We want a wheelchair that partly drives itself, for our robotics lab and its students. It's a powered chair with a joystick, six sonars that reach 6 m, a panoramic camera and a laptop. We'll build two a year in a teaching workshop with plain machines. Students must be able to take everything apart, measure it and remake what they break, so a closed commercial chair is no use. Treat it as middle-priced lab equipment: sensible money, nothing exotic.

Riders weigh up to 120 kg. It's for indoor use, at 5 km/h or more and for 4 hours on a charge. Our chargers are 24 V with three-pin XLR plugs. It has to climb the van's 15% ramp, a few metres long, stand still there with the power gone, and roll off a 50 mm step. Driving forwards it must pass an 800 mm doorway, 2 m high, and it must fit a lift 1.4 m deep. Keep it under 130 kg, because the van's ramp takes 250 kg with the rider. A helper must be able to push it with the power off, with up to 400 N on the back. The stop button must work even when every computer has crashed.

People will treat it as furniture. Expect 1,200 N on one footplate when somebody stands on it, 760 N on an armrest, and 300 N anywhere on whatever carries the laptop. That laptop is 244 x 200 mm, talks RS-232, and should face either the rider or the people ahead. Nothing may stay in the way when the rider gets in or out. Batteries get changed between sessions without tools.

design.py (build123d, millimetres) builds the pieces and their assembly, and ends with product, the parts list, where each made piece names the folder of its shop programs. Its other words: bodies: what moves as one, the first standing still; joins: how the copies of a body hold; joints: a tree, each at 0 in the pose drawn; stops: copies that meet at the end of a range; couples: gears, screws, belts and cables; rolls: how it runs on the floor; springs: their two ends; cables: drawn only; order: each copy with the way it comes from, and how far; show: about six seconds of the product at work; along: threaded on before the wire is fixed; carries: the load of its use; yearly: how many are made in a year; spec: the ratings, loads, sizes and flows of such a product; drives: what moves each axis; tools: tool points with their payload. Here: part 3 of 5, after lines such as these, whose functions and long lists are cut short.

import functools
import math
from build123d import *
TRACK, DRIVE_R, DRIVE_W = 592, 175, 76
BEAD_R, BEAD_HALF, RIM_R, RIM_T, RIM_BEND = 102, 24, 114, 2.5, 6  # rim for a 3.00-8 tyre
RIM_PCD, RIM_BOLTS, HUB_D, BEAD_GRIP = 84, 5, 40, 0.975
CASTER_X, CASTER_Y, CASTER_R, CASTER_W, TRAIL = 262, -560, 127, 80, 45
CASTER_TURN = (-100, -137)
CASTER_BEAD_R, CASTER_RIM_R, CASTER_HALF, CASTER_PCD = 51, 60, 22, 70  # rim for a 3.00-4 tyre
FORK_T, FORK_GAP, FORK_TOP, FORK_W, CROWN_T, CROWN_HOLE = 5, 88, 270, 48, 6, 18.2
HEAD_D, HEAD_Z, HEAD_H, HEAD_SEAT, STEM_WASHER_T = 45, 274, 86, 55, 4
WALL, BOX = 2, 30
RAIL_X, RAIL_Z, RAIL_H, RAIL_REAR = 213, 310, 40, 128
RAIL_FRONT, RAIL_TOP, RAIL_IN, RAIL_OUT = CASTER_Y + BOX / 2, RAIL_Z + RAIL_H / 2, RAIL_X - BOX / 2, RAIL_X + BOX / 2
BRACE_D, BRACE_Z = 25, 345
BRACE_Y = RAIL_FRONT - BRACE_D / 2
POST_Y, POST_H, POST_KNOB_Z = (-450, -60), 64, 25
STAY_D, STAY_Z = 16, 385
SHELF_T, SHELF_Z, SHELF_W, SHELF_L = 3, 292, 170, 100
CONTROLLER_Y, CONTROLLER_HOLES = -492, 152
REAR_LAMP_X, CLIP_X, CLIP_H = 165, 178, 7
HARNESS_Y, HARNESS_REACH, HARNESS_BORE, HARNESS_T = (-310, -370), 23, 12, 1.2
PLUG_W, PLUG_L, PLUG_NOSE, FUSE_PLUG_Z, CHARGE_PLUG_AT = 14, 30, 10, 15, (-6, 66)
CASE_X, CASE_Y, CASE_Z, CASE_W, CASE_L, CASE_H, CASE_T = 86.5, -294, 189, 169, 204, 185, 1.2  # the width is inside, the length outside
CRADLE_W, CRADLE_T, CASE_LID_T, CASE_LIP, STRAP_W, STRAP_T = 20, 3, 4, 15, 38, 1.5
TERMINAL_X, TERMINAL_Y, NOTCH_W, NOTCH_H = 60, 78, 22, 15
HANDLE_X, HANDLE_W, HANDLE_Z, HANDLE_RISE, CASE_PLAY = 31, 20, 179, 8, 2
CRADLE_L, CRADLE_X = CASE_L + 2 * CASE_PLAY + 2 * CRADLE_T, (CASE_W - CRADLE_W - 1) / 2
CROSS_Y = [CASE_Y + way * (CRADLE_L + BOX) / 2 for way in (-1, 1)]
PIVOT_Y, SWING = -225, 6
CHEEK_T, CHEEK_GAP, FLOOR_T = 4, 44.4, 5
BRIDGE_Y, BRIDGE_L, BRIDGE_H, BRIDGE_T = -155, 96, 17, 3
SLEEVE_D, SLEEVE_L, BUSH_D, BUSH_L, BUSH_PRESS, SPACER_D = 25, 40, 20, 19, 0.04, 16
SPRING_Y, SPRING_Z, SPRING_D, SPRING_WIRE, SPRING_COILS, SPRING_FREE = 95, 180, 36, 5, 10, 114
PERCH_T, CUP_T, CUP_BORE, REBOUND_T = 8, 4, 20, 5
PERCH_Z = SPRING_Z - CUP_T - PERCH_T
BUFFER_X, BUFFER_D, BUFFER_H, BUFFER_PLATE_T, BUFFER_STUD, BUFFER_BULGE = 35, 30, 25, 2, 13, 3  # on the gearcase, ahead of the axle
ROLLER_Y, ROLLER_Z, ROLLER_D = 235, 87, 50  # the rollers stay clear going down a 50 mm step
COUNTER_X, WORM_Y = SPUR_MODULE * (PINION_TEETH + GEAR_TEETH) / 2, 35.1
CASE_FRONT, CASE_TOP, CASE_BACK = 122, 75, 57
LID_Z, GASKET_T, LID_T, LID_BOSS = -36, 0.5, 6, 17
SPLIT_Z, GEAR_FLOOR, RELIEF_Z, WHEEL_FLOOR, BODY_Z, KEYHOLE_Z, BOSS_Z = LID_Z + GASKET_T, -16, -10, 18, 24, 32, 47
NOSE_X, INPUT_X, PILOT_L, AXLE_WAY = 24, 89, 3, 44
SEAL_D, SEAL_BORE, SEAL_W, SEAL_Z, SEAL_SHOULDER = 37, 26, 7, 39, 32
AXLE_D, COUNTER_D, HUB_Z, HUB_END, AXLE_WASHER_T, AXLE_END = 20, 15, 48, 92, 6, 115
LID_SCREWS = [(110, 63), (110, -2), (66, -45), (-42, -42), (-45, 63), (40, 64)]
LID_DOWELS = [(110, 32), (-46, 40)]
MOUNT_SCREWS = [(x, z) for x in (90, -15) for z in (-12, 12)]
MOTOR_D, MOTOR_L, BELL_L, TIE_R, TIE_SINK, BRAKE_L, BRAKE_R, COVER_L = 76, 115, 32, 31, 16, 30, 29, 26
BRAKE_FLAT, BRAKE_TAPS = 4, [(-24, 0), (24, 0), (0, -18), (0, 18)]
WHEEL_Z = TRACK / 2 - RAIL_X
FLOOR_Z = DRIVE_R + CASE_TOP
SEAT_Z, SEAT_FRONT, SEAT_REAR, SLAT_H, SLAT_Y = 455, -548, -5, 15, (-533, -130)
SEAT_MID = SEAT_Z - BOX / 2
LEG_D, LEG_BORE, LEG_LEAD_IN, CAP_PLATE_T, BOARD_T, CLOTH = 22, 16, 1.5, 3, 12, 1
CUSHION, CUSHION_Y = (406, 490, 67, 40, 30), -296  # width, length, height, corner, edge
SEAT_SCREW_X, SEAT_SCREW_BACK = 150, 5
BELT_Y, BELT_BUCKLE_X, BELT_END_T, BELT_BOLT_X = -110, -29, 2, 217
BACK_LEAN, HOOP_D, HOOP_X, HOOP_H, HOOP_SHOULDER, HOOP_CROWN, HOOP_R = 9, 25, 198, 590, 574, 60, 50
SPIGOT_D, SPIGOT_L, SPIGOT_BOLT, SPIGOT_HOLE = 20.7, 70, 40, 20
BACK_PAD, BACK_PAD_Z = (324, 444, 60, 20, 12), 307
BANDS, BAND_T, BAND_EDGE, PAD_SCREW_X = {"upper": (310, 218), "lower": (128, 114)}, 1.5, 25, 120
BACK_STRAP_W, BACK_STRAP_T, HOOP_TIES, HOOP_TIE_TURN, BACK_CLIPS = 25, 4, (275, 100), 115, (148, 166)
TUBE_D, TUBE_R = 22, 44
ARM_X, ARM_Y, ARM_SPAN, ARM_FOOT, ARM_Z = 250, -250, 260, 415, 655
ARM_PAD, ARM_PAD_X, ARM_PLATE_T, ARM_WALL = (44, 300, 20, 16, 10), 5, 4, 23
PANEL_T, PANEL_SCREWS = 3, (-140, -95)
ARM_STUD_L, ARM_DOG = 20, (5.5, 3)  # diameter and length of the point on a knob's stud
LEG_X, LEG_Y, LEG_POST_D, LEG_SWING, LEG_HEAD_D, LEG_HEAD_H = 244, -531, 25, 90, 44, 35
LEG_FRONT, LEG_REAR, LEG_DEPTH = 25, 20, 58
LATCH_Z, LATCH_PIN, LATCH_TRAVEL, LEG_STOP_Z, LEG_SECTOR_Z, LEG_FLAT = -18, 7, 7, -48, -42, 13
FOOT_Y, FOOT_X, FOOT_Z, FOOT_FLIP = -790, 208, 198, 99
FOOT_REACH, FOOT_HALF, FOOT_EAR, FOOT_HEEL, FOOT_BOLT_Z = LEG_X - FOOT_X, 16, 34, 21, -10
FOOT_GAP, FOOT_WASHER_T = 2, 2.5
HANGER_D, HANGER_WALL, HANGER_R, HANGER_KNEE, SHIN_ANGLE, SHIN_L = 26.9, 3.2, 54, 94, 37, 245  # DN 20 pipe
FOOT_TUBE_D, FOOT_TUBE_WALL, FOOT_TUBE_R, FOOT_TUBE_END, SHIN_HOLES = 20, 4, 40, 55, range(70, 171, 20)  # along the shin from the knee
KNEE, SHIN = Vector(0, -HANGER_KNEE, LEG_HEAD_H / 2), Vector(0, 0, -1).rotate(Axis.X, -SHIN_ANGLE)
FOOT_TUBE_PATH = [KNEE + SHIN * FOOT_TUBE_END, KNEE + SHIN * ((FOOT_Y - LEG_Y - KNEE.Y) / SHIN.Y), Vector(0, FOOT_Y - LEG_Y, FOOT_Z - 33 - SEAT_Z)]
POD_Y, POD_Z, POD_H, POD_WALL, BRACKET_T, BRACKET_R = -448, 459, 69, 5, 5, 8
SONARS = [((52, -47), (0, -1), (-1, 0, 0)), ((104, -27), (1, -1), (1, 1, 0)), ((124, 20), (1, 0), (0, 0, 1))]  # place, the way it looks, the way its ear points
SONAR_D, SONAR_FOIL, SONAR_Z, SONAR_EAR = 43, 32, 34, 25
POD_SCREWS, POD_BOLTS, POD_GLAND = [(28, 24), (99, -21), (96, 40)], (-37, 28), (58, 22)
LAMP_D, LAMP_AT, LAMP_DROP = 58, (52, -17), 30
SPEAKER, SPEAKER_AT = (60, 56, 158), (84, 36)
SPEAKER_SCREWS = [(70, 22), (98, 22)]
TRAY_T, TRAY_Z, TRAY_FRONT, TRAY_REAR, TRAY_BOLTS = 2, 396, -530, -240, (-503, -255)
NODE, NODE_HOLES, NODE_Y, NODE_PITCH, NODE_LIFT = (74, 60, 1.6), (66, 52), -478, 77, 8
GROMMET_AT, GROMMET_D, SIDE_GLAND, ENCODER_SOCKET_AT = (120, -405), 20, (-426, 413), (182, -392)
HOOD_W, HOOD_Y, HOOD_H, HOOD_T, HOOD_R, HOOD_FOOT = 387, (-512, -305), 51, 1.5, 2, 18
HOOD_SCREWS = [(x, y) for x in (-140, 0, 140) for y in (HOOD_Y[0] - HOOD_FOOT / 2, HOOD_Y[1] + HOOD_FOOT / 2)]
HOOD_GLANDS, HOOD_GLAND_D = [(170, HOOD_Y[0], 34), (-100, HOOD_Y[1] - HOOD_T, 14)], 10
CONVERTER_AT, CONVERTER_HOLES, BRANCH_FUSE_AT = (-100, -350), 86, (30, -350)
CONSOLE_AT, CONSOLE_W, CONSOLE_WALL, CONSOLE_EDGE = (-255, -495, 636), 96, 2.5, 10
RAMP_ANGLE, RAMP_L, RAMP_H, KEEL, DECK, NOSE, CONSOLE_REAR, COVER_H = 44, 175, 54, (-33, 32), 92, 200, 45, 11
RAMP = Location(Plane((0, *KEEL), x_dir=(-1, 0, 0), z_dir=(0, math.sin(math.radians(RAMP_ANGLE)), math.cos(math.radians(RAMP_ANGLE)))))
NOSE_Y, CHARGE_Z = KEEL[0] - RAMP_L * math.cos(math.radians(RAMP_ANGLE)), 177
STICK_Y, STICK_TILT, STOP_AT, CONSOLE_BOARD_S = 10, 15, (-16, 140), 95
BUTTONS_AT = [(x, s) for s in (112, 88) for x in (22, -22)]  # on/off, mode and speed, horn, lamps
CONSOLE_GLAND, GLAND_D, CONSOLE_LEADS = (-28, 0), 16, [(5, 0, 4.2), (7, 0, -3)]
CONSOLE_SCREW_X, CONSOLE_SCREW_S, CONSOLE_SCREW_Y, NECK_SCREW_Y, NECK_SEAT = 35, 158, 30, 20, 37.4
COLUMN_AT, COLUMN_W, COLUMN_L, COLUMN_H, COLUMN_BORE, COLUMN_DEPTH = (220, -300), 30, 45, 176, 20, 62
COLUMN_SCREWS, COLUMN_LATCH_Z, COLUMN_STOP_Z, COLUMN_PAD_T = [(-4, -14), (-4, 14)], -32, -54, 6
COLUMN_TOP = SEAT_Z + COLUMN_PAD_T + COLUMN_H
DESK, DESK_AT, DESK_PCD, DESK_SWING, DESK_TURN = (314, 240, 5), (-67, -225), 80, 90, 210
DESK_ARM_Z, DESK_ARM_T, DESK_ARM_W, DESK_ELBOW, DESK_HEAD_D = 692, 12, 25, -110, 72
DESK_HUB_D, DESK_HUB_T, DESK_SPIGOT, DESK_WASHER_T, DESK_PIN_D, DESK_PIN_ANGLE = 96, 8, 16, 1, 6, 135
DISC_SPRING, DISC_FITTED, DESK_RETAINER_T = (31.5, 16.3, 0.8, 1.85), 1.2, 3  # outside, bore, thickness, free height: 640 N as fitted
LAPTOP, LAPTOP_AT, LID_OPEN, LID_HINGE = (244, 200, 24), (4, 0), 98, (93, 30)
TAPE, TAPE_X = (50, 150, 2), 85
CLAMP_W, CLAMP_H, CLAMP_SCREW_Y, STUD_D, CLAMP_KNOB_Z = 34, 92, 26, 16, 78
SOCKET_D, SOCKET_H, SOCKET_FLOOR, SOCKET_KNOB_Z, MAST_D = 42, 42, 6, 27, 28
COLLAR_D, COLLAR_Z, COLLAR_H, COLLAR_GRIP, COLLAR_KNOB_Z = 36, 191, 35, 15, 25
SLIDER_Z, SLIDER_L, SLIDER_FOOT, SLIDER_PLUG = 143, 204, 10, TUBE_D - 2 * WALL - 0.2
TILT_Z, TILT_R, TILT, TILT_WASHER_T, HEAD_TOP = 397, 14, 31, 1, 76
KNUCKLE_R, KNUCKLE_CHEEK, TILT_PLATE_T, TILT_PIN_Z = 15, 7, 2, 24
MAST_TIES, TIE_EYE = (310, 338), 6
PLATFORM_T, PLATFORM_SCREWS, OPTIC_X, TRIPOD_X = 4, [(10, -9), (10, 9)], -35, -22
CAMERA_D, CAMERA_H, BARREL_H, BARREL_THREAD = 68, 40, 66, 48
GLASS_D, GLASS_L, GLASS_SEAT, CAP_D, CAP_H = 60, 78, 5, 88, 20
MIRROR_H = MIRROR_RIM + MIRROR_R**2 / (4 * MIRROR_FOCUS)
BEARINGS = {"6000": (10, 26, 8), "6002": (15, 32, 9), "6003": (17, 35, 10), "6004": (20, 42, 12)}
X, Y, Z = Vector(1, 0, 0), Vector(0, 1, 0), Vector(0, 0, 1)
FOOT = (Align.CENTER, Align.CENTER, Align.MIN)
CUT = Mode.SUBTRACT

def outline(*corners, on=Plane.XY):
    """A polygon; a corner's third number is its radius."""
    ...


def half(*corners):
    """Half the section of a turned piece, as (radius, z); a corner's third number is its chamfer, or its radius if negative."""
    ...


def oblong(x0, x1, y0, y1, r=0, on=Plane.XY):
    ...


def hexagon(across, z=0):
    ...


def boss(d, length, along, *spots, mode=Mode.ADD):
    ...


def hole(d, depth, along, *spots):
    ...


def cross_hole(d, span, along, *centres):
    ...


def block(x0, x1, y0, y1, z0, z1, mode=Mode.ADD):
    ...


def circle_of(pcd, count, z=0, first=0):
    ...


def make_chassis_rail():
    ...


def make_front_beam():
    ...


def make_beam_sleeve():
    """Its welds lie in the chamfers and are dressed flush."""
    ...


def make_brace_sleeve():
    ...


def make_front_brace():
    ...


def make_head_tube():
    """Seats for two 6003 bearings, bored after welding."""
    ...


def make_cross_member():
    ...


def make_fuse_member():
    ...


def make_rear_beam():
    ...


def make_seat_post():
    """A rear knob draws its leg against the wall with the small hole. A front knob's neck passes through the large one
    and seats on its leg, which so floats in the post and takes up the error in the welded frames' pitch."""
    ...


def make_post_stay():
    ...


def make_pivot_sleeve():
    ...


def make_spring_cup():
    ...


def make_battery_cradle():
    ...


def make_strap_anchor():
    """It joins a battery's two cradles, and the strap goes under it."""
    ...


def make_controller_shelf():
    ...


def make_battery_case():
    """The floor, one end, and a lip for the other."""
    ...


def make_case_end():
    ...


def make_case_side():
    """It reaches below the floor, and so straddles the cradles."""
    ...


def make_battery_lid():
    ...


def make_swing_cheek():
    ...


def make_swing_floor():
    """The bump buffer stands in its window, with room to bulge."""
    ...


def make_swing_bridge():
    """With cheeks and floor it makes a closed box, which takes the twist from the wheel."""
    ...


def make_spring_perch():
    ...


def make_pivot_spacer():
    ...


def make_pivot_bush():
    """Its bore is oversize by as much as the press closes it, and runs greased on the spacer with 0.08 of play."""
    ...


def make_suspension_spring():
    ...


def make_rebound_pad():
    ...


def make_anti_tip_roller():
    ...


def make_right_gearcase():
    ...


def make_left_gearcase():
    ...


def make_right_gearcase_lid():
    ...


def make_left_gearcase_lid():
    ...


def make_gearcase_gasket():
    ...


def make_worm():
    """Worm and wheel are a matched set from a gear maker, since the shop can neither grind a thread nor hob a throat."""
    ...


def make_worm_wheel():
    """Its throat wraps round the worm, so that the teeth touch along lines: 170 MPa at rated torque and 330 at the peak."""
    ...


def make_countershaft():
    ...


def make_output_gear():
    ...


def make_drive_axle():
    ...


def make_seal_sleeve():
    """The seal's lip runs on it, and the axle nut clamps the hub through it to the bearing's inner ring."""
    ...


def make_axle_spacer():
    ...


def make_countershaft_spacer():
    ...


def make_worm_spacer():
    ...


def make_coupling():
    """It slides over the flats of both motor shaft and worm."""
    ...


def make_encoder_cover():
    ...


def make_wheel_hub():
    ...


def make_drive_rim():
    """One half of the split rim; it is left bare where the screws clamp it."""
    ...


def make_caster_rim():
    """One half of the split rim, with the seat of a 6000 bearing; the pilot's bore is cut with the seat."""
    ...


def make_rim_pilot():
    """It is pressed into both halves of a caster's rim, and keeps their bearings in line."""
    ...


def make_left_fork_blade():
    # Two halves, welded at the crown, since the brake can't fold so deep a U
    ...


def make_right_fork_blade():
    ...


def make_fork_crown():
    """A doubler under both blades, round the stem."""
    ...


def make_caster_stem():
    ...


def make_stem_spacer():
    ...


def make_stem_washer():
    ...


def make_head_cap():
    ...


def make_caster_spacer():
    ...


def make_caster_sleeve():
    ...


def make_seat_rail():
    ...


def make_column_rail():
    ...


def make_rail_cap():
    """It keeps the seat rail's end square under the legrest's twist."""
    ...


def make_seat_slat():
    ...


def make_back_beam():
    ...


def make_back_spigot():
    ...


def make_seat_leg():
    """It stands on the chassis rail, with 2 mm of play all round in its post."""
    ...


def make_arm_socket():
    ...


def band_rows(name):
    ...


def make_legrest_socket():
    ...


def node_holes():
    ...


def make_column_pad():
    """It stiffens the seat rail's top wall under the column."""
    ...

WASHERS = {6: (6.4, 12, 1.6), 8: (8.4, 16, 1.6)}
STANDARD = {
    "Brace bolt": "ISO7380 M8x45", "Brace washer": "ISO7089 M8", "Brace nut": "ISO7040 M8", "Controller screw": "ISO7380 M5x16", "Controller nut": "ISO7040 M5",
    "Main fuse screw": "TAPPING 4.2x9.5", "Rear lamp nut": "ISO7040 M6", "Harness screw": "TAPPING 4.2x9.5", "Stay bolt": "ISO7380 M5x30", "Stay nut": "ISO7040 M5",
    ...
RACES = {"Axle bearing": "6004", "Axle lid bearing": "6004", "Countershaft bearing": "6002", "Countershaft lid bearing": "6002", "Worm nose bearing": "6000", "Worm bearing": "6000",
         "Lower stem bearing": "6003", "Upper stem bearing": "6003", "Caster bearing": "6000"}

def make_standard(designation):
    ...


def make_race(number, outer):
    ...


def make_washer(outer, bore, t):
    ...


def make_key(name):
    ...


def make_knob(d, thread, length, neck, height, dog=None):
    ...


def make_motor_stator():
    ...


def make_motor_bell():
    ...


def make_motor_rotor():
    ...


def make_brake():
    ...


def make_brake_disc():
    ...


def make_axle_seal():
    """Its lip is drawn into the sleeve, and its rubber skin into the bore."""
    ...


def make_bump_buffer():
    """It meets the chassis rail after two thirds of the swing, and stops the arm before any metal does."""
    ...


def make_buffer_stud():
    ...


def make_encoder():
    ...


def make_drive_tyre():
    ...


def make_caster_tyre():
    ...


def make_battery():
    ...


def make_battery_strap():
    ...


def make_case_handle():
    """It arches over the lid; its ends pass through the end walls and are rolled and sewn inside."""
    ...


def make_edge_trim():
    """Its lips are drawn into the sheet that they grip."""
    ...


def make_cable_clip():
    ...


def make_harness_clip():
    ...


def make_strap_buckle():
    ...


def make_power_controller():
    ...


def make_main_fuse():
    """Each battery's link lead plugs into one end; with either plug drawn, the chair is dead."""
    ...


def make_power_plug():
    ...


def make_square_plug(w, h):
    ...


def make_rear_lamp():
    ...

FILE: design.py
def make_lamp_lens():
    with BuildPart() as part:
        revolve(outline((0, -22), (LAMP_D / 2 - 1, -22), (LAMP_D / 2 - 1, -31, 7), (0, -36), on=Plane.XY.offset(-LAMP_DROP)), Axis((0, 0, -LAMP_DROP), Y))
    return part.part


def make_sonar():
    with BuildPart() as part:
        revolve(half((0, -20), (17, -20), (17, -3), (SONAR_D / 2, -3), (SONAR_D / 2, 1, 0.8), (SONAR_FOIL / 2, 1), (SONAR_FOIL / 2, -1), (0, -1)))
        extrude(outline((SONAR_D / 2 - 2, -3.5), (SONAR_EAR + 3.5, -3.5, 3), (SONAR_EAR + 3.5, 3.5, 3), (SONAR_D / 2 - 2, 3.5)), 1)
        hole(3.2, 1, Z, (SONAR_EAR, 0, 0))
    return part.part


def make_speaker():
    w, l, h = SPEAKER
    with BuildPart() as part:
        extrude(outline((-w / 2, 0, 3), (w / 2, 0, 3), (w / 2, h, 20), (-w / 2, h, 20), on=Plane.XZ), l / 2, both=True)
        hole(52, 2, Y, (0, -l / 2, 78))
        block(-w / 2, w / 2, -l / 2, -l / 2 + 1, 28, 30, CUT)
        hole(2.7, 12, Z, *[(SPEAKER_AT[0] - x, y - SPEAKER_AT[1], 0) for x, y in SPEAKER_SCREWS])
    return part.part


def make_latch():
    with BuildPart() as part:
        extrude(hexagon(14), 8)
        boss(12, 12, -Z, (0, 0, 0))
        cross_hole(LATCH_PIN + 0.06, 30, Z, (0, 0, 0))
        hole(9.5, 2 + LATCH_TRAVEL, Z, (0, 0, -4))
    return part.part


def make_latch_pin():
    r = LATCH_PIN / 2
    with BuildPart() as part:
        revolve(half((0, -18), (r, -18, 0.5), (r, -4), (4.6, -4), (4.6, -2), (r, -2), (r, 8), (7, 8), (7, 15), (14, 18), (14, 26, 3), (0, 26)))
    return part.part


def make_stick_base():
    with BuildPart() as part:
        revolve(half((0, -26), (15, -26), (15, 0), (24, 0), (24, 3, 1), (15, 3), (15, 9), (11, 14), (0, 14)))
        with Locations((0, 0, 6)):
            Sphere(6.05, mode=CUT)
        mouth = 3 / math.cos(math.radians(STICK_TILT))
        revolve(half((0, 6), (mouth, 6), (mouth + 9 * math.tan(math.radians(STICK_TILT)), 15), (0, 15)), mode=CUT)
        hole(3.2, 3, Z, (-20, 0, 0), (20, 0, 0))
    return part.part


def make_stick():
    with BuildPart() as part:
        Sphere(6)
        revolve(outline((0, 0), (3, 0), (3, 16), (12, 18), (7, 22), (10, 26), (6, 30), (8, 34), (5, 38), (12, 58, 6), (10, 66, 4), (0, 66), on=Plane.XZ))
    return part.part


def make_button(d, cap, rise, depth):
    with BuildPart() as part:
        revolve(outline((0, -depth), (d / 2, -depth), (d / 2, 0), (d / 2 + 2.5, 0), (d / 2 + 2.5, 2), (0.35 * d, 2), (0.35 * d, rise / 2), (cap / 2, rise / 2), (cap / 2, rise, rise / 4), (0, rise), on=Plane.XZ))
    return part.part


def make_charging_socket():
    with BuildPart() as part:
        revolve(half((0, -24), (11, -24), (11, 0), (15, 0), (15, 2, 0.6), (9.5, 2), (9.5, -10), (7.8, -10), (7.8, 0), (0, 0)))  # 3-pin XLR
        hole(2.4, 10, -Z, *circle_of(8, 3))
    return part.part


def make_laptop():
    w, l, h = LAPTOP
    y, z = LID_HINGE
    with BuildPart() as part:
        extrude(oblong(-w / 2, w / 2, -l / 2, l / 2, 8), h)
        fillet(part.edges().group_by(Axis.Z)[-1], 3)
        block(-111, 111, -34, 74, h - 3, h, CUT)
        block(-30, 30, -86, -44, h - 0.6, h, CUT)
        for x in (-110, 90.2):
            block(x, x + 19.8, y - 5, y + 3, h - 1, z)
            boss(10, 19.8, X, (x, y, z))
        boss(4, 200, X, (-100, y, z))
    return part.part


def make_laptop_keyboard():
    h = LAPTOP[2]
    with BuildPart() as part:
        block(-111, 111, -34, 74, h - 3, h - 2)
        with Locations((0, 20, h - 2)):
            with GridLocations(17, 17.5, 13, 6):
                Box(14.5, 15, 1.8, align=FOOT)
    return part.part


def make_laptop_lid():
    """Drawn shut, about its hinge."""
    with BuildPart() as part:
        extrude(oblong(-LAPTOP[0] / 2, LAPTOP[0] / 2, -185, -8, 6, Plane.XY.offset(-6)), 9)
        block(-90, 90, -9, 0, -3, 3)
        boss(10, 180, X, (-90, 0, 0))
        cross_hole(4.05, 180, X, (0, 0, 0))
        block(-103, 103, -172, -22, -6, -4, CUT)
    return part.part


def make_laptop_screen():
    with BuildPart() as part:
        block(-103, 103, -172, -22, -5, -4)
    return part.part


def make_camera():
    with BuildPart() as part:
        revolve(half((0, 0), (CAMERA_D / 2, 0, 1.5), (CAMERA_D / 2, CAMERA_H, 1.5), (BARREL_THREAD / 2, CAMERA_H), (BARREL_THREAD / 2, CAMERA_H - 10), (17, CAMERA_H - 10), (17, 88, 1), (13, 88), (13, 85), (0, 86)))
        hole(6.35, 8, Z, (TRIPOD_X - OPTIC_X, 0, 0))  # 1/4-20 tripod thread
    return part.part


# Places

def at(origin, z=Z, x=None):
    return Location(Plane(Vector(origin), x_dir=x, z_dir=z))


def pair(origin, z=Z, x=None):
    """A place on the left, then its mirror image on the right."""
    flip = lambda v: None if v is None else Vector(-Vector(v).X, Vector(v).Y, Vector(v).Z)
    return [at(origin, z, x), at(flip(origin), flip(z), flip(x))]


def pairs(origins, z=Z, x=None):
    return [pair(o, z, x)[k] for k in (0, 1) for o in origins]


def on(frames, *places):
    return [f * p for f in frames for p in places]


def in_gearbox(x, y, z):
    return RAIL_X + z, -x, DRIVE_R + y


FLIP = Rot(180, 0, 0)
GEARBOX = pair((RAIL_X, 0, DRIVE_R), X, -Y)
COUNTER = on(GEARBOX, Pos(COUNTER_X, 0, 0))
WORM = pair(in_gearbox(COUNTER_X, WORM_Y, 0), -Y, Z)
MOTOR = [at((way * RAIL_X, -CASE_FRONT, DRIVE_R + WORM_Y), Y, Z * way) for way in (1, -1)]
BRAKE = on(MOTOR, Pos(0, 0, -MOTOR_L - BELL_L) * FLIP)
WHEEL = on(GEARBOX, Pos(0, 0, WHEEL_Z))
PIVOT, ROLLER = pair((RAIL_X, PIVOT_Y, RAIL_Z), X, Y), pair((RAIL_X, ROLLER_Y, ROLLER_Z), X, Y)
BUFFER = pair(in_gearbox(BUFFER_X, CASE_TOP, 0))
HEAD = [Pos(way * CASTER_X, CASTER_Y, HEAD_Z) for way in (1, -1)]
FORK = [Pos(way * CASTER_X, CASTER_Y, FORK_TOP) * Rot(0, 0, turn) for way, turn in zip((1, -1), CASTER_TURN)]
CASTER = on(FORK, at((0, TRAIL, CASTER_R - FORK_TOP), X, Z) * Rot(0, 0, 20))
CASE = [Pos(CASE_X, CASE_Y, CASE_Z) * Rot(0, 0, 180), Pos(-CASE_X, CASE_Y, CASE_Z)]
LEAN = Rot(-BACK_LEAN, 0, 0)
BACK = Pos(0, SEAT_REAR, SEAT_MID) * LEAN * Pos(0, BOX / 2, BOX / 2)
BACK_FACE = BACK * at((0, -HOOP_D / 2 - BAND_T, BACK_PAD_Z), -Y, X)
SEAT = Pos(0, CUSHION_Y, SEAT_Z)
ARM = [Pos(ARM_X, ARM_Y, ARM_Z), Pos(-ARM_X, ARM_Y, ARM_Z) * Rot(0, 0, 180)]
ARM_POSTS = (ARM_Y - ARM_SPAN / 2, ARM_Y + ARM_SPAN / 2)
LEG = [Pos(way * LEG_X, LEG_Y, SEAT_Z) for way in (1, -1)]
LATCH = on(LEG, at((0, -LEG_FRONT, LATCH_Z), -Y, X))
FOOTREST = pair((FOOT_X, FOOT_Y, FOOT_Z), Z, X)
POD = [Pos(way * RAIL_OUT, POD_Y, POD_Z) for way in (1, -1)]
in_pod = lambda x, y, z: (RAIL_OUT + x, POD_Y + y, POD_Z + z)
SONAR = [pair(in_pod(*spot, SONAR_Z), Vector(way), Vector(ear))[k] for k in (0, 1) for spot, way, ear in SONARS]
LAMP = on([Pos(way * (RAIL_OUT + LAMP_AT[0]), POD_Y + LAMP_AT[1], POD_Z) for way in (1, -1)], Pos(0, 0, -BRACKET_T))
SPEAKER_FOOT = POD[1] * Pos(-SPEAKER_AT[0], SPEAKER_AT[1], POD_H)
NODES = [Pos(k * NODE_PITCH, NODE_Y, TRAY_Z + NODE_LIFT) for k in range(-2, 3)]
MAIN_FUSE = at((0, CROSS_Y[1] + BOX / 2, RAIL_TOP - BOX / 2), Y, X)
CONTROLLER = Pos(0, CONTROLLER_Y, SHELF_Z + SHELF_T)
HARNESS = pairs([(RAIL_X, y, RAIL_TOP) for y in HARNESS_Y], Z, X)
STAY_CLIP = at((0, POST_Y[0] + STAY_D / 2, STAY_Z), Y, Z)
CHARGE_PLUG = CONTROLLER * at((-70, *CHARGE_PLUG_AT), -X, Y)
HOOD = Pos(0, 0, TRAY_Z + TRAY_T)
ENCODER_SOCKET = pair((*ENCODER_SOCKET_AT, TRAY_Z), -Z, X)
BACK_STRAP = [BACK * at((0, -HOOP_D / 2, z + height / 2), Y, X) for z, height in BANDS.values()]
HOOP_TIE = [BACK * Pos(HOOP_X, 0, z) * Rot(0, 0, HOOP_TIE_TURN) for z in HOOP_TIES]
SEAT_CLIP = [*[BACK_STRAP[0] * Pos(x, 0, BACK_STRAP_T) for x in BACK_CLIPS], *[Pos(RAIL_X + 4, y, SEAT_Z) for y in (-45, -200)], Pos(100, SLAT_Y[1], SEAT_Z - SLAT_H) * FLIP]
CONVERTER, BRANCH_FUSE = Pos(*CONVERTER_AT, TRAY_Z + TRAY_T), Pos(*BRANCH_FUSE_AT, TRAY_Z + TRAY_T)
CONSOLE = Pos(CONSOLE_AT)
CONSOLE_BOARD = CONSOLE * RAMP * Pos(0, CONSOLE_BOARD_S, 11)
STICK, STOP = CONSOLE * Pos(0, STICK_Y, DECK), CONSOLE * RAMP * Pos(*STOP_AT, RAMP_H)
BUTTONS = [CONSOLE * RAMP * Pos(x, s, RAMP_H) for x, s in BUTTONS_AT]
STRUT = Pos(-ARM_X, ARM_POSTS[0] - TUBE_D / 2, CONSOLE_AT[2])
CHARGE = CONSOLE * at((0, NOSE_Y - 2, CHARGE_Z), -Y, Z)
COLUMN = Pos(*COLUMN_AT, COLUMN_TOP)
DESK_LATCH = COLUMN * at((0, COLUMN_L / 2, COLUMN_LATCH_Z), Y, X)
DESK_HUB = Pos(*COLUMN_AT, DESK_ARM_Z + DESK_ARM_T + DESK_WASHER_T) * Pos(DESK_AT)
DESK_RETAINER = DESK_HUB * Pos(0, 0, -DESK_WASHER_T - DESK_ARM_T - DISC_FITTED)
DESK_TOP = DESK_HUB * Pos(0, 0, DESK_HUB_T + DESK[2])
NOTEBOOK = DESK_TOP * Pos(*LAPTOP_AT, TAPE[2])
LID = NOTEBOOK * Pos(0, *LID_HINGE) * Rot(-LID_OPEN, 0, 0)
MAST = Pos((BACK * Pos(0, 0, HOOP_H)).position)
KNUCKLE = MAST * Pos(0, 0, TILT_Z)
TILT_PLATE = KNUCKLE * at((-KNUCKLE_CHEEK - TILT_WASHER_T, 0, 0), -X, Z)
MAST_TIE = [MAST * Pos(0, 0, z) for z in MAST_TIES]
CAMERA = KNUCKLE * Pos(OPTIC_X, 0, HEAD_TOP + PLATFORM_T)
WINDOW = CAMERA * Pos(0, 0, CAMERA_H + BARREL_H - GLASS_SEAT)
CAP = WINDOW * Pos(0, 0, GLASS_L)
SEAT_CLAMP = CHEEK_GAP / 2 + CHEEK_T
REBOUND_TOP = RAIL_TOP + REBOUND_T

PLACES = {
    # Chassis
    "Chassis rail": pair((RAIL_X, RAIL_FRONT, RAIL_Z), Y, Z),
    "Front beam": [at((0, CASTER_Y, RAIL_Z), -X, Z)],
    "Beam sleeve": [at((0, CASTER_Y, RAIL_Z), Y)],
    "Front brace": [at((0, BRACE_Y, BRACE_Z), -X, Z)],
    "Brace sleeve": [at((0, BRACE_Y, BRACE_Z), Y)],
    "Head tube": HEAD,
    "Cross member": [at((0, CROSS_Y[0], RAIL_TOP - BOX / 2), X, Y)],
    "Fuse member": [at((0, CROSS_Y[1], RAIL_TOP - BOX / 2), X, Y)],
    "Rear beam": [at((0, RAIL_REAR + BOX / 2, RAIL_Z), X, Z)],
    "Beam plug": pair((RAIL_OUT, RAIL_REAR + BOX / 2, RAIL_Z), X, Z),
    "Seat post": pairs([(RAIL_X, y, RAIL_TOP) for y in POST_Y], Z, Y),
    "Post stay": [at((0, POST_Y[0], STAY_Z), X, Z)],
    "Pivot sleeve": PIVOT,
    "Spring cup": pair((RAIL_X, SPRING_Y, RAIL_TOP - RAIL_H), -Z),
    "Battery cradle": on(CASE, *[Pos(way * CRADLE_X, 0, -CRADLE_T) for way in (-1, 1)]),
    "Strap anchor": on(CASE, Pos(0, 0, -CRADLE_T)),
    "Pivot bush": on(PIVOT, Pos(0, 0, SLEEVE_L / 2), FLIP * Pos(0, 0, SLEEVE_L / 2)),
    "Controller shelf": [Pos(0, RAIL_FRONT, SHELF_Z)],
    "Brace washer": [at((0, y, z), -Y) for y, z in ((CASTER_Y - BOX / 2, RAIL_Z), (BRACE_Y - BRACE_D / 2, BRACE_Z))],
    "Brace bolt": [at((0, y - WASHERS[8][2], z), -Y) for y, z in ((CASTER_Y - BOX / 2, RAIL_Z), (BRACE_Y - BRACE_D / 2, BRACE_Z))],
    "Brace nut": [at((0, RAIL_FRONT + SHELF_T, z), Y) for z in (RAIL_Z, BRACE_Z)],
    "Power controller": [CONTROLLER],
    "Controller screw": [CONTROLLER * Pos(way * CONTROLLER_HOLES / 2, 0, 4) for way in (-1, 1)],
    "Controller nut": [CONTROLLER * Pos(way * CONTROLLER_HOLES / 2, 0, -SHELF_T) * FLIP for way in (-1, 1)],
    "Main fuse": [MAIN_FUSE],
    "Main fuse screw": [MAIN_FUSE * Pos(x, 0, 3) for x in (-34, 34)],
    "Battery plug": on([MAIN_FUSE], *pair((27, 0, FUSE_PLUG_Z), X, Y)),
    "Charge plug": [CHARGE_PLUG],
    "Harness clip": [*HARNESS, STAY_CLIP],

    "Harness screw": on(HARNESS, Pos(0, 0, 2 * HARNESS_T)),
    "Stay bolt": [STAY_CLIP * Pos(0, 0, -STAY_D) * FLIP],
    "Stay nut": [STAY_CLIP * Pos(0, 0, 2 * HARNESS_T)],
    "Rear lamp": pair((REAR_LAMP_X, RAIL_REAR + BOX, RAIL_Z), Y, X),
    "Rear lamp nut": pair((REAR_LAMP_X, RAIL_REAR, RAIL_Z), -Y, X),
    "Cable clip": pairs([(CLIP_X, y, RAIL_TOP) for y in CROSS_Y], Z, X),
    # Batteries
    "Battery case": CASE,
    "Case end": on(CASE, at((0, CASE_L / 2, 0), -Y, X)),
    "Case side": on(CASE, *[at((x, 0, 0), X, Y) for x in (CASE_W / 2, -CASE_W / 2 - CASE_T)]),
    "Battery": [Pos(CASE_X, CASE_Y, CASE_Z + CASE_T), Pos(-CASE_X, CASE_Y, CASE_Z + CASE_T) * Rot(0, 0, 180)],
    "Edge trim": on(CASE, *[Pos(-TERMINAL_X, way * (CASE_L - CASE_T) / 2, 0) for way in (-1, 1)]),
    "Battery lid": on(CASE, Pos(0, 0, CASE_H)),
    "Battery strap": CASE,
    "Case handle": on(CASE, Pos(-HANDLE_X, 0, 0), Pos(HANDLE_X, 0, 0)),
    "Strap buckle": CASE,
    # Swing arms
    "Swing cheek": [at((way * RAIL_X + x, 0, 0), X, Y) for way in (1, -1) for x in (-SEAT_CLAMP, CHEEK_GAP / 2)],
    "Swing floor": [at((way * RAIL_X, 0, FLOOR_Z), Z, -Y) for way in (1, -1)],
    "Swing bridge": pair((RAIL_X, BRIDGE_Y, FLOOR_Z + FLOOR_T + BRIDGE_H), -Z, X),
    "Spring perch": pair((RAIL_X, SPRING_Y, PERCH_Z), Z, X),
    "Lower spring cup": pair((RAIL_X, SPRING_Y, SPRING_Z - CUP_T)),
    "Pivot spacer": PIVOT,
    "Pivot bolt": on(PIVOT, Pos(0, 0, SEAT_CLAMP)),
    "Pivot nut": on(PIVOT, FLIP * Pos(0, 0, SEAT_CLAMP)),
    "Suspension spring": pair((RAIL_X, SPRING_Y, SPRING_Z)),
    "Bump buffer": BUFFER,
    "Buffer stud": BUFFER,
    "Rebound pad": pair((RAIL_X, SPRING_Y, RAIL_TOP)),
    "Rebound washer": pair((RAIL_X, SPRING_Y, REBOUND_TOP)),
    "Spring bolt": pair((RAIL_X, SPRING_Y, REBOUND_TOP + 1.5), Z, X),
    "Spring nut": pair((RAIL_X, SPRING_Y, PERCH_Z), -Z, Y),
    "Roller spacer": ROLLER,
    "Anti-tip roller": ROLLER,
    "Roller bolt": on(ROLLER, Pos(0, 0, SEAT_CLAMP)),
    "Roller nut": on(ROLLER, FLIP * Pos(0, 0, SEAT_CLAMP)),
    # Gearmotors
    "Left gearcase": GEARBOX[:1],
    "Right gearcase": GEARBOX[1:],
    "Left gearcase lid": GEARBOX[:1],
    "Right gearcase lid": GEARBOX[1:],
    "Gearcase gasket": [at((way * (RAIL_X + LID_Z + GASKET_T / 2), 0, DRIVE_R), -X, -Y) for way in (1, -1)],
    "Gearcase screw, thread lock": pairs([in_gearbox(x, CASE_TOP + FLOOR_T, z) for x, z in MOUNT_SCREWS]),
    "Lid screw": pairs([in_gearbox(x, y, LID_Z - LID_T) for x, y in LID_SCREWS], -X),
    "Lid dowel": pairs([in_gearbox(x, y, LID_Z - 5) for x, y in LID_DOWELS], X),
    "Axle bearing": on(GEARBOX, Pos(0, 0, BODY_Z)),
    "Axle lid bearing": on(GEARBOX, Pos(0, 0, LID_Z) * FLIP),
    "Countershaft bearing": on(COUNTER, Pos(0, 0, WHEEL_FLOOR)),
    "Countershaft lid bearing": on(COUNTER, Pos(0, 0, LID_Z) * FLIP),
    "Worm nose bearing": on(WORM, Pos(0, 0, NOSE_X - COUNTER_X) * FLIP),
    "Worm bearing": on(WORM, Pos(0, 0, INPUT_X - COUNTER_X)),
    "Axle seal": on(GEARBOX, Pos(0, 0, SEAL_Z)),
    "Drive axle": GEARBOX,
    "Seal sleeve": GEARBOX,
    "Output gear": GEARBOX,
    "Gear key": GEARBOX,
    "Axle spacer": GEARBOX,
    "Countershaft": COUNTER,
    "Worm wheel": COUNTER,
    "Wheel key": COUNTER,
    "Countershaft spacer": COUNTER,
    "Worm": WORM,
    "Worm spacer": WORM,
    "Coupling": on(WORM, Pos(0, 0, INPUT_X - COUNTER_X + 20)),
    "Motor stator": MOTOR,
    "Motor end bell": MOTOR,
    "Motor rotor": MOTOR,
    "Tie bolt": on(BRAKE, Pos(-TIE_R, 0, -TIE_SINK), Pos(TIE_R, 0, -TIE_SINK)),
    "Brake": BRAKE,
    "Brake disc": on(BRAKE, Pos(0, 0, 5)),
    "Brake screw": on(BRAKE, Pos(0, -BRAKE_R, BRAKE_L - 5), Pos(0, BRAKE_R, BRAKE_L - 5)),
    "Encoder": on(BRAKE, Pos(0, 0, BRAKE_L)),
    "Encoder wheel": on(BRAKE, Pos(0, 0, BRAKE_L + 4)),
    "Encoder screw": on(BRAKE, *[Pos(*spot, BRAKE_L + 3) for spot in BRAKE_TAPS[2:]]),
    "Encoder cover": on(BRAKE, Pos(0, 0, BRAKE_L)),
    "Encoder cover screw": on(BRAKE, *[Pos(*spot, BRAKE_L + 6) for spot in BRAKE_TAPS[:2]]),
    # Drive wheels
    "Hub key": GEARBOX,
    "Wheel hub": GEARBOX,
    "Axle washer": on(GEARBOX, Pos(0, 0, HUB_END)),
    "Axle nut": on(GEARBOX, Pos(0, 0, HUB_END + AXLE_WASHER_T)),
    "Drive rim": on(WHEEL, FLIP, Pos()),
    "Drive tyre": WHEEL,
    "Rim washer": on(WHEEL, *map(Pos, circle_of(RIM_PCD, RIM_BOLTS, RIM_T))),
    "Rim screw": on(WHEEL, *map(Pos, circle_of(RIM_PCD, RIM_BOLTS, RIM_T + WASHERS[8][2]))),
    # Casters
    "Lower stem bearing": HEAD,
    "Upper stem bearing": on(HEAD, Pos(0, 0, HEAD_SEAT)),
    "Stem spacer": HEAD,
    "Stem washer": on(HEAD, Pos(0, 0, HEAD_SEAT + BEARINGS["6003"][2])),
    "Stem nut": on(HEAD, Pos(0, 0, HEAD_SEAT + BEARINGS["6003"][2] + STEM_WASHER_T)),
    "Head cap": on(HEAD, Pos(0, 0, HEAD_H)),
    "Left fork blade": FORK,
    "Right fork blade": FORK,
    "Fork crown": on(FORK, Pos(0, 0, -FORK_T - CROWN_T)),
    "Caster stem": FORK,
    "Caster rim": on(CASTER, FLIP, Pos()),
    "Caster tyre": CASTER,
    "Rim pilot": CASTER,
    "Caster rim bolt": on(CASTER, *map(Pos, circle_of(CASTER_PCD, RIM_BOLTS, CASTER_HALF))),
    "Caster rim nut": on(CASTER, *[FLIP * Pos(p) for p in circle_of(CASTER_PCD, RIM_BOLTS, CASTER_HALF)]),
    "Caster bearing": on(CASTER, *[way * Pos(0, 0, CASTER_HALF - BEARINGS["6000"][2]) for way in (FLIP, Pos())]),
    "Caster sleeve": CASTER,
    "Caster spacer": on(CASTER, FLIP, Pos()),
    "Caster axle": on(CASTER, Pos(0, 0, FORK_GAP / 2 + FORK_T)),
    "Caster axle nut": on(CASTER, FLIP * Pos(0, 0, FORK_GAP / 2 + FORK_T)),
    # Seat
    "Column rail": [at((RAIL_X, SEAT_FRONT, SEAT_MID), Y, Z)],
    "Seat rail": [at((-RAIL_X, SEAT_FRONT, SEAT_MID), Y, Z)],
    "Seat slat": [at((0, y, SEAT_Z - SLAT_H / 2), X, Z) for y in SLAT_Y],
    "Back beam": [BACK * at((0, 0, -BOX / 2), X, Z)],
    "Back spigot": [BACK * Pos(way * HOOP_X, 0, 0) for way in (1, -1)],
    "Rail cap": pair((RAIL_X, SEAT_FRONT, SEAT_MID), -Y, Z),
    "Rail plug": [BACK * p for p in pair((RAIL_OUT, 0, -BOX / 2), X, Z)],
    "Seat leg": pairs([(RAIL_X, POST_Y[0], RAIL_TOP), (RAIL_X, POST_Y[1] + (BOX - LEG_D) / 2 - WALL, RAIL_TOP)], Z, Y),
    "Seat knob": [*pair((RAIL_X, POST_Y[0] - LEG_D / 2, RAIL_TOP + POST_KNOB_Z), -Y), *pair((RAIL_X, POST_Y[1] + BOX / 2, RAIL_TOP + POST_KNOB_Z), Y)],
    "Column pad": [Pos(*COLUMN_AT, SEAT_Z)],
    "Arm socket": pairs([(ARM_X, y, SEAT_Z) for y in ARM_POSTS], Z, X),
    "Legrest socket": LEG,
    "Seat board": [SEAT],
    "Seat foam": [SEAT],
    "Seat cover": [SEAT],
    "Cushion screw": pairs([(SEAT_SCREW_X, y + SEAT_SCREW_BACK, SEAT_Z - WALL) for y in SLAT_Y], -Z),
    "Lap belt": [Pos(0, BELT_Y, SEAT_Z)],
    "Belt buckle": [Pos(BELT_BUCKLE_X, BELT_Y, SEAT_Z + BOARD_T + CUSHION[2] + CLOTH + STRAP_T)],
    "Belt end": pair((CUSHION[0] / 2 + CLOTH + STRAP_T, BELT_Y, SEAT_Z), Z, X),
    "Belt bolt": pair((BELT_BOLT_X, BELT_Y, SEAT_Z - WALL), -Z),
    "Belt nut": pair((BELT_BOLT_X, BELT_Y, SEAT_Z + BELT_END_T), Z, Y),
    "Lead clip": SEAT_CLIP,
    # Backrest
    "Back hoop": [BACK],
    "Back strap": BACK_STRAP,
    "Hoop tie": HOOP_TIE,
    "Hoop bolt": [BACK * p for p in pair((HOOP_X, -HOOP_D / 2, SPIGOT_BOLT), -Y)],
    "Hoop nut": [BACK * p for p in pair((HOOP_X, HOOP_D / 2, SPIGOT_BOLT), Y)],
    "Upper band": [BACK],
    "Lower band": [BACK],
    "Band screw": [BACK * p for p in pairs([(HOOP_X, HOOP_D / 2 + BAND_T, z) for name in BANDS for z in band_rows(name)], Y)],
    "Back board": [BACK_FACE],
    "Back foam": [BACK_FACE],
    "Back cover": [BACK_FACE],
    "Back pad screw": on(BACK_STRAP, *[Pos(x, 0, BACK_STRAP_T) for x in (-PAD_SCREW_X, PAD_SCREW_X)]),
    # Armrests
    "Armrest tube": ARM,
    "Armrest plug": pairs([(ARM_X, y, ARM_FOOT) for y in ARM_POSTS], -Z),
    "Arm plate": pair((ARM_X + ARM_PAD_X, ARM_Y, ARM_Z + TUBE_D / 2), Z, X),
    "Arm pad": pair((ARM_X + ARM_PAD_X, ARM_Y, ARM_Z + TUBE_D / 2), Z, X),
    "Side panel": [at((way * (ARM_X - (TUBE_D + PANEL_T) / 2), ARM_Y, ARM_Z), X, Y) for way in (1, -1)],
    "Panel screw": pairs([(ARM_X - TUBE_D / 2 - PANEL_T, y, ARM_Z + z) for y in ARM_POSTS for z in PANEL_SCREWS], -X),
    "Armrest knob": pairs([(ARM_X + TUBE_D / 2 + ARM_STUD_L - ARM_DOG[1], y, SEAT_MID) for y in ARM_POSTS], X),
    # Legrests
    "Left legrest post": LEG[:1],
    "Right legrest post": LEG[1:],
    "Legrest hanger": LEG,
    "Footrest tube": LEG,
    "Shin bolt": pair(Vector(LEG_X - HANGER_D / 2, LEG_Y, SEAT_Z) + KNEE + SHIN * SHIN_HOLES[0], -X),
    "Shin nut": pair(Vector(LEG_X + HANGER_D / 2, LEG_Y, SEAT_Z) + KNEE + SHIN * SHIN_HOLES[0], X),
    "Hanger plug": on(LEG, at(FOOT_TUBE_PATH[-1], -Z)),
    "Legrest stop screw": on(LEG, at((0, -LEG_FRONT, LEG_STOP_Z), -Y)),
    "Legrest latch": LATCH,
    "Latch pin": LATCH,
    "Foot bracket": FOOTREST,
    "Foot bracket bolt": pair((LEG_X, FOOT_Y - FOOT_HALF, FOOT_Z + FOOT_BOLT_Z), -Y),
    "Foot bracket nut": pair((LEG_X, FOOT_Y + FOOT_HALF, FOOT_Z + FOOT_BOLT_Z), Y),
    "Left footplate": FOOTREST[:1],
    "Right footplate": FOOTREST[1:],
    "Footplate washer": [at((way * FOOT_X, FOOT_Y + face * (FOOT_HALF + (FOOT_GAP - FOOT_WASHER_T) / 2), FOOT_Z), Y * face) for way in (1, -1) for face in (-1, 1)],
    "Footplate bolt": pair((FOOT_X, FOOT_Y - FOOT_EAR, FOOT_Z), -Y),
    "Footplate nut": pair((FOOT_X, FOOT_Y + FOOT_EAR, FOOT_Z), Y),
    # Sonar pods, lamps and loudspeaker
    "Left pod bracket": POD[:1],
    "Right pod bracket": POD[1:],
    "Pod bolt": pairs([(RAIL_OUT - WALL, POD_Y + y, SEAT_MID) for y in POD_BOLTS], -X),
    "Pod nut": pairs([(RAIL_OUT + BRACKET_T, POD_Y + y, SEAT_MID) for y in POD_BOLTS], X),
    "Pod grommet": pair(in_pod(*POD_GLAND, -BRACKET_T)),
    "Left sonar pod": POD[:1],
    "Right sonar pod": POD[1:],
    "Pod screw": pairs([in_pod(x, y, -BRACKET_T) for x, y in POD_SCREWS], -Z),
    "Sonar": SONAR,
    "Sonar foil": on(SONAR, Pos(0, 0, -1)),
    "Sonar screw": on(SONAR, Pos(SONAR_EAR, 0, 1)),
    "Front lamp": LAMP,
    "Lamp lens": LAMP,
    "Lamp nut": on(LAMP, Pos(0, 0, BRACKET_T)),
    "Speaker": [SPEAKER_FOOT],
    "Speaker grille": [SPEAKER_FOOT * at((0, 2 - SPEAKER[1] / 2, 78), -Y)],
    "Speaker screw": [POD[1] * Pos(-x, y, POD_H - 3) * FLIP for x, y in SPEAKER_SCREWS],
    # Electronics
    "Electronics tray": [Pos(0, 0, TRAY_Z)],
    "Tray grommet": pair((*GROMMET_AT, TRAY_Z)),
    "Side grommet": [at((x, *SIDE_GLAND), X, Y) for x in (RAIL_IN - TRAY_T, -RAIL_IN)],
    "Encoder socket": ENCODER_SOCKET,
    "Encoder socket nut": on(ENCODER_SOCKET, FLIP * Pos(0, 0, TRAY_T)),
    "Electronics hood": [HOOD],
    "Hood grommet": [HOOD * at(p, Y) for p in HOOD_GLANDS],
    "Hood screw": [HOOD * Pos(x, y, HOOD_T) for x, y in HOOD_SCREWS],
    "Tray nut": pairs([(RAIL_IN - TRAY_T, y, SEAT_MID) for y in TRAY_BOLTS], -X),
    "Tray bolt, thread lock": pairs([(RAIL_IN + WALL, y, SEAT_MID) for y in TRAY_BOLTS], X),
    "Board standoff": on(NODES, *[Pos(x, y, -NODE_LIFT) for x, y, _ in node_holes()]),
    "Board screw": on(NODES, *[Pos(x, y, NODE[2]) for x, y, _ in node_holes()]),
    "Odometry board": NODES[:1],
    "Sonar board": NODES[1:4],
    "Gateway board": NODES[4:],
    "Converter": [CONVERTER],
    "Branch fuse": [BRANCH_FUSE],
    "Tray screw": [CONVERTER * Pos(way * CONVERTER_HOLES / 2, 0, 3) for way in (-1, 1)] + [BRANCH_FUSE * Pos(x, 0, 3) for x in (-34, 34)],
    # Joystick unit
    "Joystick strut": [STRUT],
    "Strut web": [STRUT * at((0, 0, 0), X, Y)],
    "Joystick shell": [CONSOLE],
    "Joystick grommet": [CONSOLE * Pos(*CONSOLE_GLAND, KEEL[1])],
    "Joystick cover": [CONSOLE],
    "Neck washer": [CONSOLE * Pos(0, y, NECK_SEAT) for y in (-NECK_SCREW_Y, NECK_SCREW_Y)],
    "Neck screw, thread lock": [CONSOLE * Pos(0, y, NECK_SEAT + WASHERS[6][2]) for y in (-NECK_SCREW_Y, NECK_SCREW_Y)],
    "Joystick cover screw": [CONSOLE * p * FLIP for x in (-CONSOLE_SCREW_X, CONSOLE_SCREW_X) for p in (RAMP * Pos(x, CONSOLE_SCREW_S, RAMP_H - COVER_H - 5), Pos(x, CONSOLE_SCREW_Y, DECK - COVER_H - 5))],
    "Joystick board": [CONSOLE_BOARD],
    "Joystick board screw": [CONSOLE_BOARD * Pos(x, y, NODE[2]) for x, y, _ in node_holes()],
    "Stick base": [STICK],
    "Stick": [STICK * Pos(0, 0, 6)],
    "Stick screw": [STICK * Pos(x, 0, 3) for x in (-20, 20)],
    "Emergency stop button": [STOP],
    "Stop button nut": [STOP * FLIP * Pos(0, 0, CONSOLE_WALL)],
    "Power button": BUTTONS[:1],
    "Push button": BUTTONS[1:],
    "Push button nut": on(BUTTONS, FLIP * Pos(0, 0, CONSOLE_WALL)),
    "Charging socket": [CHARGE],
    "Charging socket nut": [CHARGE * FLIP * Pos(0, 0, 2 + CONSOLE_WALL)],
    # Laptop
    "Desk column": [COLUMN * Pos(0, 0, -COLUMN_H)],
    "Column screw, thread lock": [Pos(COLUMN_AT[0] + x, COLUMN_AT[1] + y, SEAT_Z - WALL) * FLIP for x, y in COLUMN_SCREWS],
    "Column stop screw": [COLUMN * at((0, COLUMN_L / 2, COLUMN_STOP_Z), Y)],
    "Desk latch": [DESK_LATCH],
    "Desk latch pin": [DESK_LATCH],
    "Desk post": [COLUMN],
    "Desk arm": [Pos(*COLUMN_AT, DESK_ARM_Z)],
    "Desk washer": [DESK_HUB * FLIP],
    "Desk hub": [DESK_HUB],
    "Desk pin": [DESK_HUB * Pos(p) * FLIP for p in circle_of(DESK_PCD, 1, DESK_HUB_T, DESK_PIN_ANGLE)],
    "Desk spring": [DESK_RETAINER],
    "Desk retainer": [DESK_RETAINER * FLIP],
    "Retainer screw, thread lock": [DESK_RETAINER * FLIP * Pos(0, 0, DESK_RETAINER_T)],
    "Laptop desk": [DESK_TOP * Pos(0, 0, -DESK[2])],
    "Desk screw": [DESK_TOP * Pos(p) for p in circle_of(DESK_PCD, 4, -0.1)],
    "Laptop tape": [NOTEBOOK * Pos(x, 0, -TAPE[2]) for x in (-TAPE_X, TAPE_X)],
    "Laptop": [NOTEBOOK],
    "Laptop keyboard": [NOTEBOOK],
    "Laptop lid": [LID],
    "Laptop screen": [LID],
    # Mast and camera
    "Mast clamp": [MAST],
    "Clamp cap": [MAST],
    "Clamp screw": [MAST * Pos(0, y, 20) for y in (-CLAMP_SCREW_Y, CLAMP_SCREW_Y)],
    "Mast knob": [MAST * at((x + 14, 0, z), X) for x, z in ((STUD_D / 2 - 0.03, CLAMP_KNOB_Z), (MAST_D / 2, CLAMP_H + SOCKET_KNOB_Z))],
    "Mast socket": [MAST * Pos(0, 0, CLAMP_H)],
    "Mast tube": [MAST * Pos(0, 0, CLAMP_H + SOCKET_FLOOR)],
    "Mast collar": [MAST * Pos(0, 0, COLLAR_Z)],
    "Collar knob": [MAST * at((TUBE_D / 2 + 10, 0, COLLAR_Z + COLLAR_KNOB_Z), X)],
    "Mast slider": [MAST * Pos(0, 0, SLIDER_Z)],
    "Slider foot": [MAST * Pos(0, 0, SLIDER_Z)],
    "Mast knuckle": [KNUCKLE],
    "Mast tie": MAST_TIE,
    "Tilt washer": [KNUCKLE * at((x, 0, 0), -X) for x in (0, -KNUCKLE_CHEEK)],
    "Tilt plate": [TILT_PLATE],
    "Tilt pin": [TILT_PLATE * Pos(TILT_PIN_Z, 0, TILT_PLATE_T + 0.5) * FLIP],
    "Tilt head": [KNUCKLE],
    "Tilt knob": [TILT_PLATE * Pos(0, 0, TILT_PLATE_T)],
    "Camera platform": [KNUCKLE * Pos(0, 0, HEAD_TOP)],
    "Platform screw, thread lock": [KNUCKLE * Pos(x, y, HEAD_TOP + PLATFORM_T) for x, y in PLATFORM_SCREWS],
    "Tripod screw": [KNUCKLE * Pos(TRIPOD_X, 0, HEAD_TOP) * FLIP],
    "Camera": [CAMERA],
    "Lens barrel": [CAMERA * Pos(0, 0, CAMERA_H)],
    "Camera window": [WINDOW],
    "Mirror cap": [CAP],
    "Mirror": [CAP * FLIP],
    "Mirror screw": [CAP * Pos(0, 0, 8)],
    "Glare needle": [CAP * FLIP * Pos(0, 0, MIRROR_H)],
}


def placed(name, piece=None):
    return [place * (piece or make_standard(STANDARD[name])) for place in PLACES[name]]


if __name__ == "__main__":
    assembly = Compound(children=[
        *placed("Chassis rail", make_chassis_rail()),  # Chassis rail
        *placed("Front beam", make_front_beam()),  # Front beam
        *placed("Beam sleeve", make_beam_sleeve()),  # Beam sleeve
        *placed("Front brace", make_front_brace()),  # Front brace
        *placed("Brace sleeve", make_brace_sleeve()),  # Brace sleeve
        *placed("Head tube", make_head_tube()),  # Head tube
        *placed("Cross member", make_cross_member()),  # Cross member
        *placed("Fuse member", make_fuse_member()),  # Fuse member
        *placed("Rear beam", make_rear_beam()),  # Rear beam
        *placed("Beam plug", make_square_plug(RAIL_H, BOX)),  # Beam plug
        *placed("Seat post", make_seat_post()),  # Seat post
        *placed("Post stay", make_post_stay()),  # Post stay
        *placed("Pivot sleeve", make_pivot_sleeve()),  # Pivot sleeve
        *placed("Spring cup", make_spring_cup()),  # Spring cup
        *placed("Battery cradle", make_battery_cradle()),  # Battery cradle
        *placed("Strap anchor", make_strap_anchor()),  # Strap anchor
        *placed("Pivot bush", make_pivot_bush()),  # Pivot bush
        *placed("Controller shelf", make_controller_shelf()),  # Controller shelf
        *placed("Brace washer"),  # Brace washer
        *placed("Brace bolt"),  # Brace bolt
        *placed("Brace nut"),  # Brace nut
        *placed("Power controller", make_power_controller()),  # Power controller
        *placed("Controller screw"),  # Controller screw
        *placed("Controller nut"),  # Controller nut
        *placed("Main fuse", make_main_fuse()),  # Main fuse
        *placed("Main fuse screw"),  # Main fuse screw
        *placed("Battery plug", make_power_plug()),  # Battery plug
        *placed("Charge plug", make_power_plug()),  # Charge plug
        *placed("Harness clip", make_harness_clip()),  # Harness clip
        *placed("Harness screw"),  # Harness screw
        *placed("Stay bolt"),  # Stay bolt
        *placed("Stay nut"),  # Stay nut
        *placed("Rear lamp", make_rear_lamp()),  # Rear lamp
        *placed("Rear lamp nut"),  # Rear lamp nut
        *placed("Cable clip", make_cable_clip()),  # Cable clip
        *placed("Battery case", make_battery_case()),  # Battery case
        *placed("Case end", make_case_end()),  # Case end
        *placed("Case side", make_case_side()),  # Case side
        *placed("Battery", make_battery()),  # Battery
        *placed("Edge trim", make_edge_trim()),  # Edge trim
        *placed("Battery lid", make_battery_lid()),  # Battery lid
        *placed("Battery strap", make_battery_strap()),  # Battery strap
        *placed("Case handle", make_case_handle()),  # Case handle
        *placed("Strap buckle", make_strap_buckle()),  # Strap buckle
        *placed("Swing cheek", make_swing_cheek()),  # Swing cheek
        *placed("Swing floor", make_swing_floor()),  # Swing floor
        *placed("Swing bridge", make_swing_bridge()),  # Swing bridge
        *placed("Spring perch", make_spring_perch()),  # Spring perch
        *placed("Lower spring cup", make_spring_cup()),  # Lower spring cup
        *placed("Pivot spacer", make_pivot_spacer()),  # Pivot spacer
        *placed("Pivot bolt"),  # Pivot bolt
        *placed("Pivot nut"),  # Pivot nut
        *placed("Suspension spring", make_suspension_spring()),  # Suspension spring
        *placed("Bump buffer", make_bump_buffer()),  # Bump buffer
        *placed("Buffer stud", make_buffer_stud()),  # Buffer stud
        *placed("Rebound pad", make_rebound_pad()),  # Rebound pad
        *placed("Rebound washer", make_washer(30, 8.4, 1.5)),  # Rebound washer
        *placed("Spring bolt"),  # Spring bolt
        *placed("Spring nut"),  # Spring nut
        *placed("Roller spacer", make_pivot_spacer()),  # Roller spacer
        *placed("Anti-tip roller", make_anti_tip_roller()),  # Anti-tip roller
        *placed("Roller bolt"),  # Roller bolt
        *placed("Roller nut"),  # Roller nut
        *placed("Left gearcase", make_left_gearcase()),  # Left gearcase
        *placed("Right gearcase", make_right_gearcase()),  # Right gearcase
        *placed("Left gearcase lid", make_left_gearcase_lid()),  # Left gearcase lid
        *placed("Right gearcase lid", make_right_gearcase_lid()),  # Right gearcase lid
        *placed("Gearcase gasket", make_gearcase_gasket()),  # Gearcase gasket
        *placed("Gearcase screw, thread lock"),  # Gearcase screw, thread lock
        *placed("Lid screw"),  # Lid screw
        *placed("Lid dowel"),  # Lid dowel
        *placed("Axle bearing", make_race(RACES["Axle bearing"], False)),  # Axle bearing inner
        *placed("Axle bearing", make_race(RACES["Axle bearing"], True)),  # Axle bearing outer
        *placed("Axle lid bearing", make_race(RACES["Axle lid bearing"], False)),  # Axle lid bearing inner
        *placed("Axle lid bearing", make_race(RACES["Axle lid bearing"], True)),  # Axle lid bearing outer
        *placed("Countershaft bearing", make_race(RACES["Countershaft bearing"], False)),  # Countershaft bearing inner
        *placed("Countershaft bearing", make_race(RACES["Countershaft bearing"], True)),  # Countershaft bearing outer
        *placed("Countershaft lid bearing", make_race(RACES["Countershaft lid bearing"], False)),  # Countershaft lid bearing inner
        *placed("Countershaft lid bearing", make_race(RACES["Countershaft lid bearing"], True)),  # Countershaft lid bearing outer
        *placed("Worm nose bearing", make_race(RACES["Worm nose bearing"], False)),  # Worm nose bearing inner
        *placed("Worm nose bearing", make_race(RACES["Worm nose bearing"], True)),  # Worm nose bearing outer
        *placed("Worm bearing", make_race(RACES["Worm bearing"], False)),  # Worm bearing inner
        *placed("Worm bearing", make_race(RACES["Worm bearing"], True)),  # Worm bearing outer
        *placed("Axle seal", make_axle_seal()),  # Axle seal
        *placed("Drive axle", make_drive_axle()),  # Drive axle
        *placed("Seal sleeve", make_seal_sleeve()),  # Seal sleeve
        *placed("Output gear", make_output_gear()),  # Output gear
        *placed("Gear key", make_key("Gear key")),  # Gear key
        *placed("Axle spacer", make_axle_spacer()),  # Axle spacer
        *placed("Countershaft", make_countershaft()),  # Countershaft
        *placed("Worm wheel", make_worm_wheel()),  # Worm wheel
        *placed("Wheel key", make_key("Wheel key")),  # Wheel key
        *placed("Countershaft spacer", make_countershaft_spacer()),  # Countershaft spacer
        *placed("Worm", make_worm()),  # Worm
        *placed("Worm spacer", make_worm_spacer()),  # Worm spacer
        *placed("Coupling", make_coupling()),  # Coupling
        *placed("Motor stator", make_motor_stator()),  # Motor stator
        *placed("Motor end bell", make_motor_bell()),  # Motor end bell
        *placed("Motor rotor", make_motor_rotor()),  # Motor rotor
        *placed("Tie bolt"),  # Tie bolt
        *placed("Brake", make_brake()),  # Brake
        *placed("Brake disc", make_brake_disc()),  # Brake disc
        *placed("Brake screw"),  # Brake screw
        *placed("Encoder", make_encoder()),  # Encoder
        *placed("Encoder wheel", make_washer(22, 6, 4)),  # Encoder wheel
        *placed("Encoder screw"),  # Encoder screw
        *placed("Encoder cover", make_encoder_cover()),  # Encoder cover
        *placed("Encoder cover screw"),  # Encoder cover screw
        *placed("Hub key", make_key("Hub key")),  # Hub key
        *placed("Wheel hub", make_wheel_hub()),  # Wheel hub
        *placed("Axle washer", make_washer(30, 13, AXLE_WASHER_T)),  # Axle washer
        *placed("Axle nut"),  # Axle nut
        *placed("Drive rim", make_drive_rim()),  # Drive rim
        *placed("Drive tyre", make_drive_tyre()),  # Drive tyre
        *placed("Rim washer"),  # Rim washer
        *placed("Rim screw"),  # Rim screw
        *placed("Lower stem bearing", make_race(RACES["Lower stem bearing"], False)),  # Lower stem bearing inner

        *placed("Lower stem bearing", make_race(RACES["Lower stem bearing"], True)),  # Lower stem bearing outer
        *placed("Upper stem bearing", make_race(RACES["Upper stem bearing"], False)),  # Upper stem bearing inner
        *placed("Upper stem bearing", make_race(RACES["Upper stem bearing"], True)),  # Upper stem bearing outer
        *placed("Stem spacer", make_stem_spacer()),  # Stem spacer
        *placed("Stem washer", make_stem_washer()),  # Stem washer
        *placed("Stem nut"),  # Stem nut
        *placed("Head cap", make_head_cap()),  # Head cap
        *placed("Left fork blade", make_left_fork_blade()),  # Left fork blade
        *placed("Right fork blade", make_right_fork_blade()),  # Right fork blade
        *placed("Fork crown", make_fork_crown()),  # Fork crown
        *placed("Caster stem", make_caster_stem()),  # Caster stem
        *placed("Caster rim", make_caster_rim()),  # Caster rim
        *placed("Caster tyre", make_caster_tyre()),  # Caster tyre
        *placed("Rim pilot", make_rim_pilot()),  # Rim pilot
        *placed("Caster rim bolt"),  # Caster rim bolt
        *placed("Caster rim nut"),  # Caster rim nut
        *placed("Caster bearing", make_race(RACES["Caster bearing"], False)),  # Caster bearing inner
        *placed("Caster bearing", make_race(RACES["Caster bearing"], True)),  # Caster bearing outer
        *placed("Caster sleeve", make_caster_sleeve()),  # Caster sleeve
        *placed("Caster spacer", make_caster_spacer()),  # Caster spacer
        *placed("Caster axle"),  # Caster axle
        *placed("Caster axle nut"),  # Caster axle nut
        *placed("Column rail", make_column_rail()),  # Column rail
        *placed("Seat rail", make_seat_rail()),  # Seat rail
        *placed("Seat slat", make_seat_slat()),  # Seat slat
        *placed("Back beam", make_back_beam()),  # Back beam
        *placed("Back spigot", make_back_spigot()),  # Back spigot
        *placed("Rail cap", make_rail_cap()),  # Rail cap
        *placed("Rail plug", make_square_plug(BOX, BOX)),  # Rail plug
        *placed("Seat leg", make_seat_leg()),  # Seat leg
        *placed("Seat knob", make_knob(32, 8, 20, 6, 12)),  # Seat knob
        *placed("Column pad", make_column_pad()),  # Column pad
        *placed("Arm socket", make_arm_socket()),  # Arm socket
        *placed("Legrest socket", make_legrest_socket()),  # Legrest socket
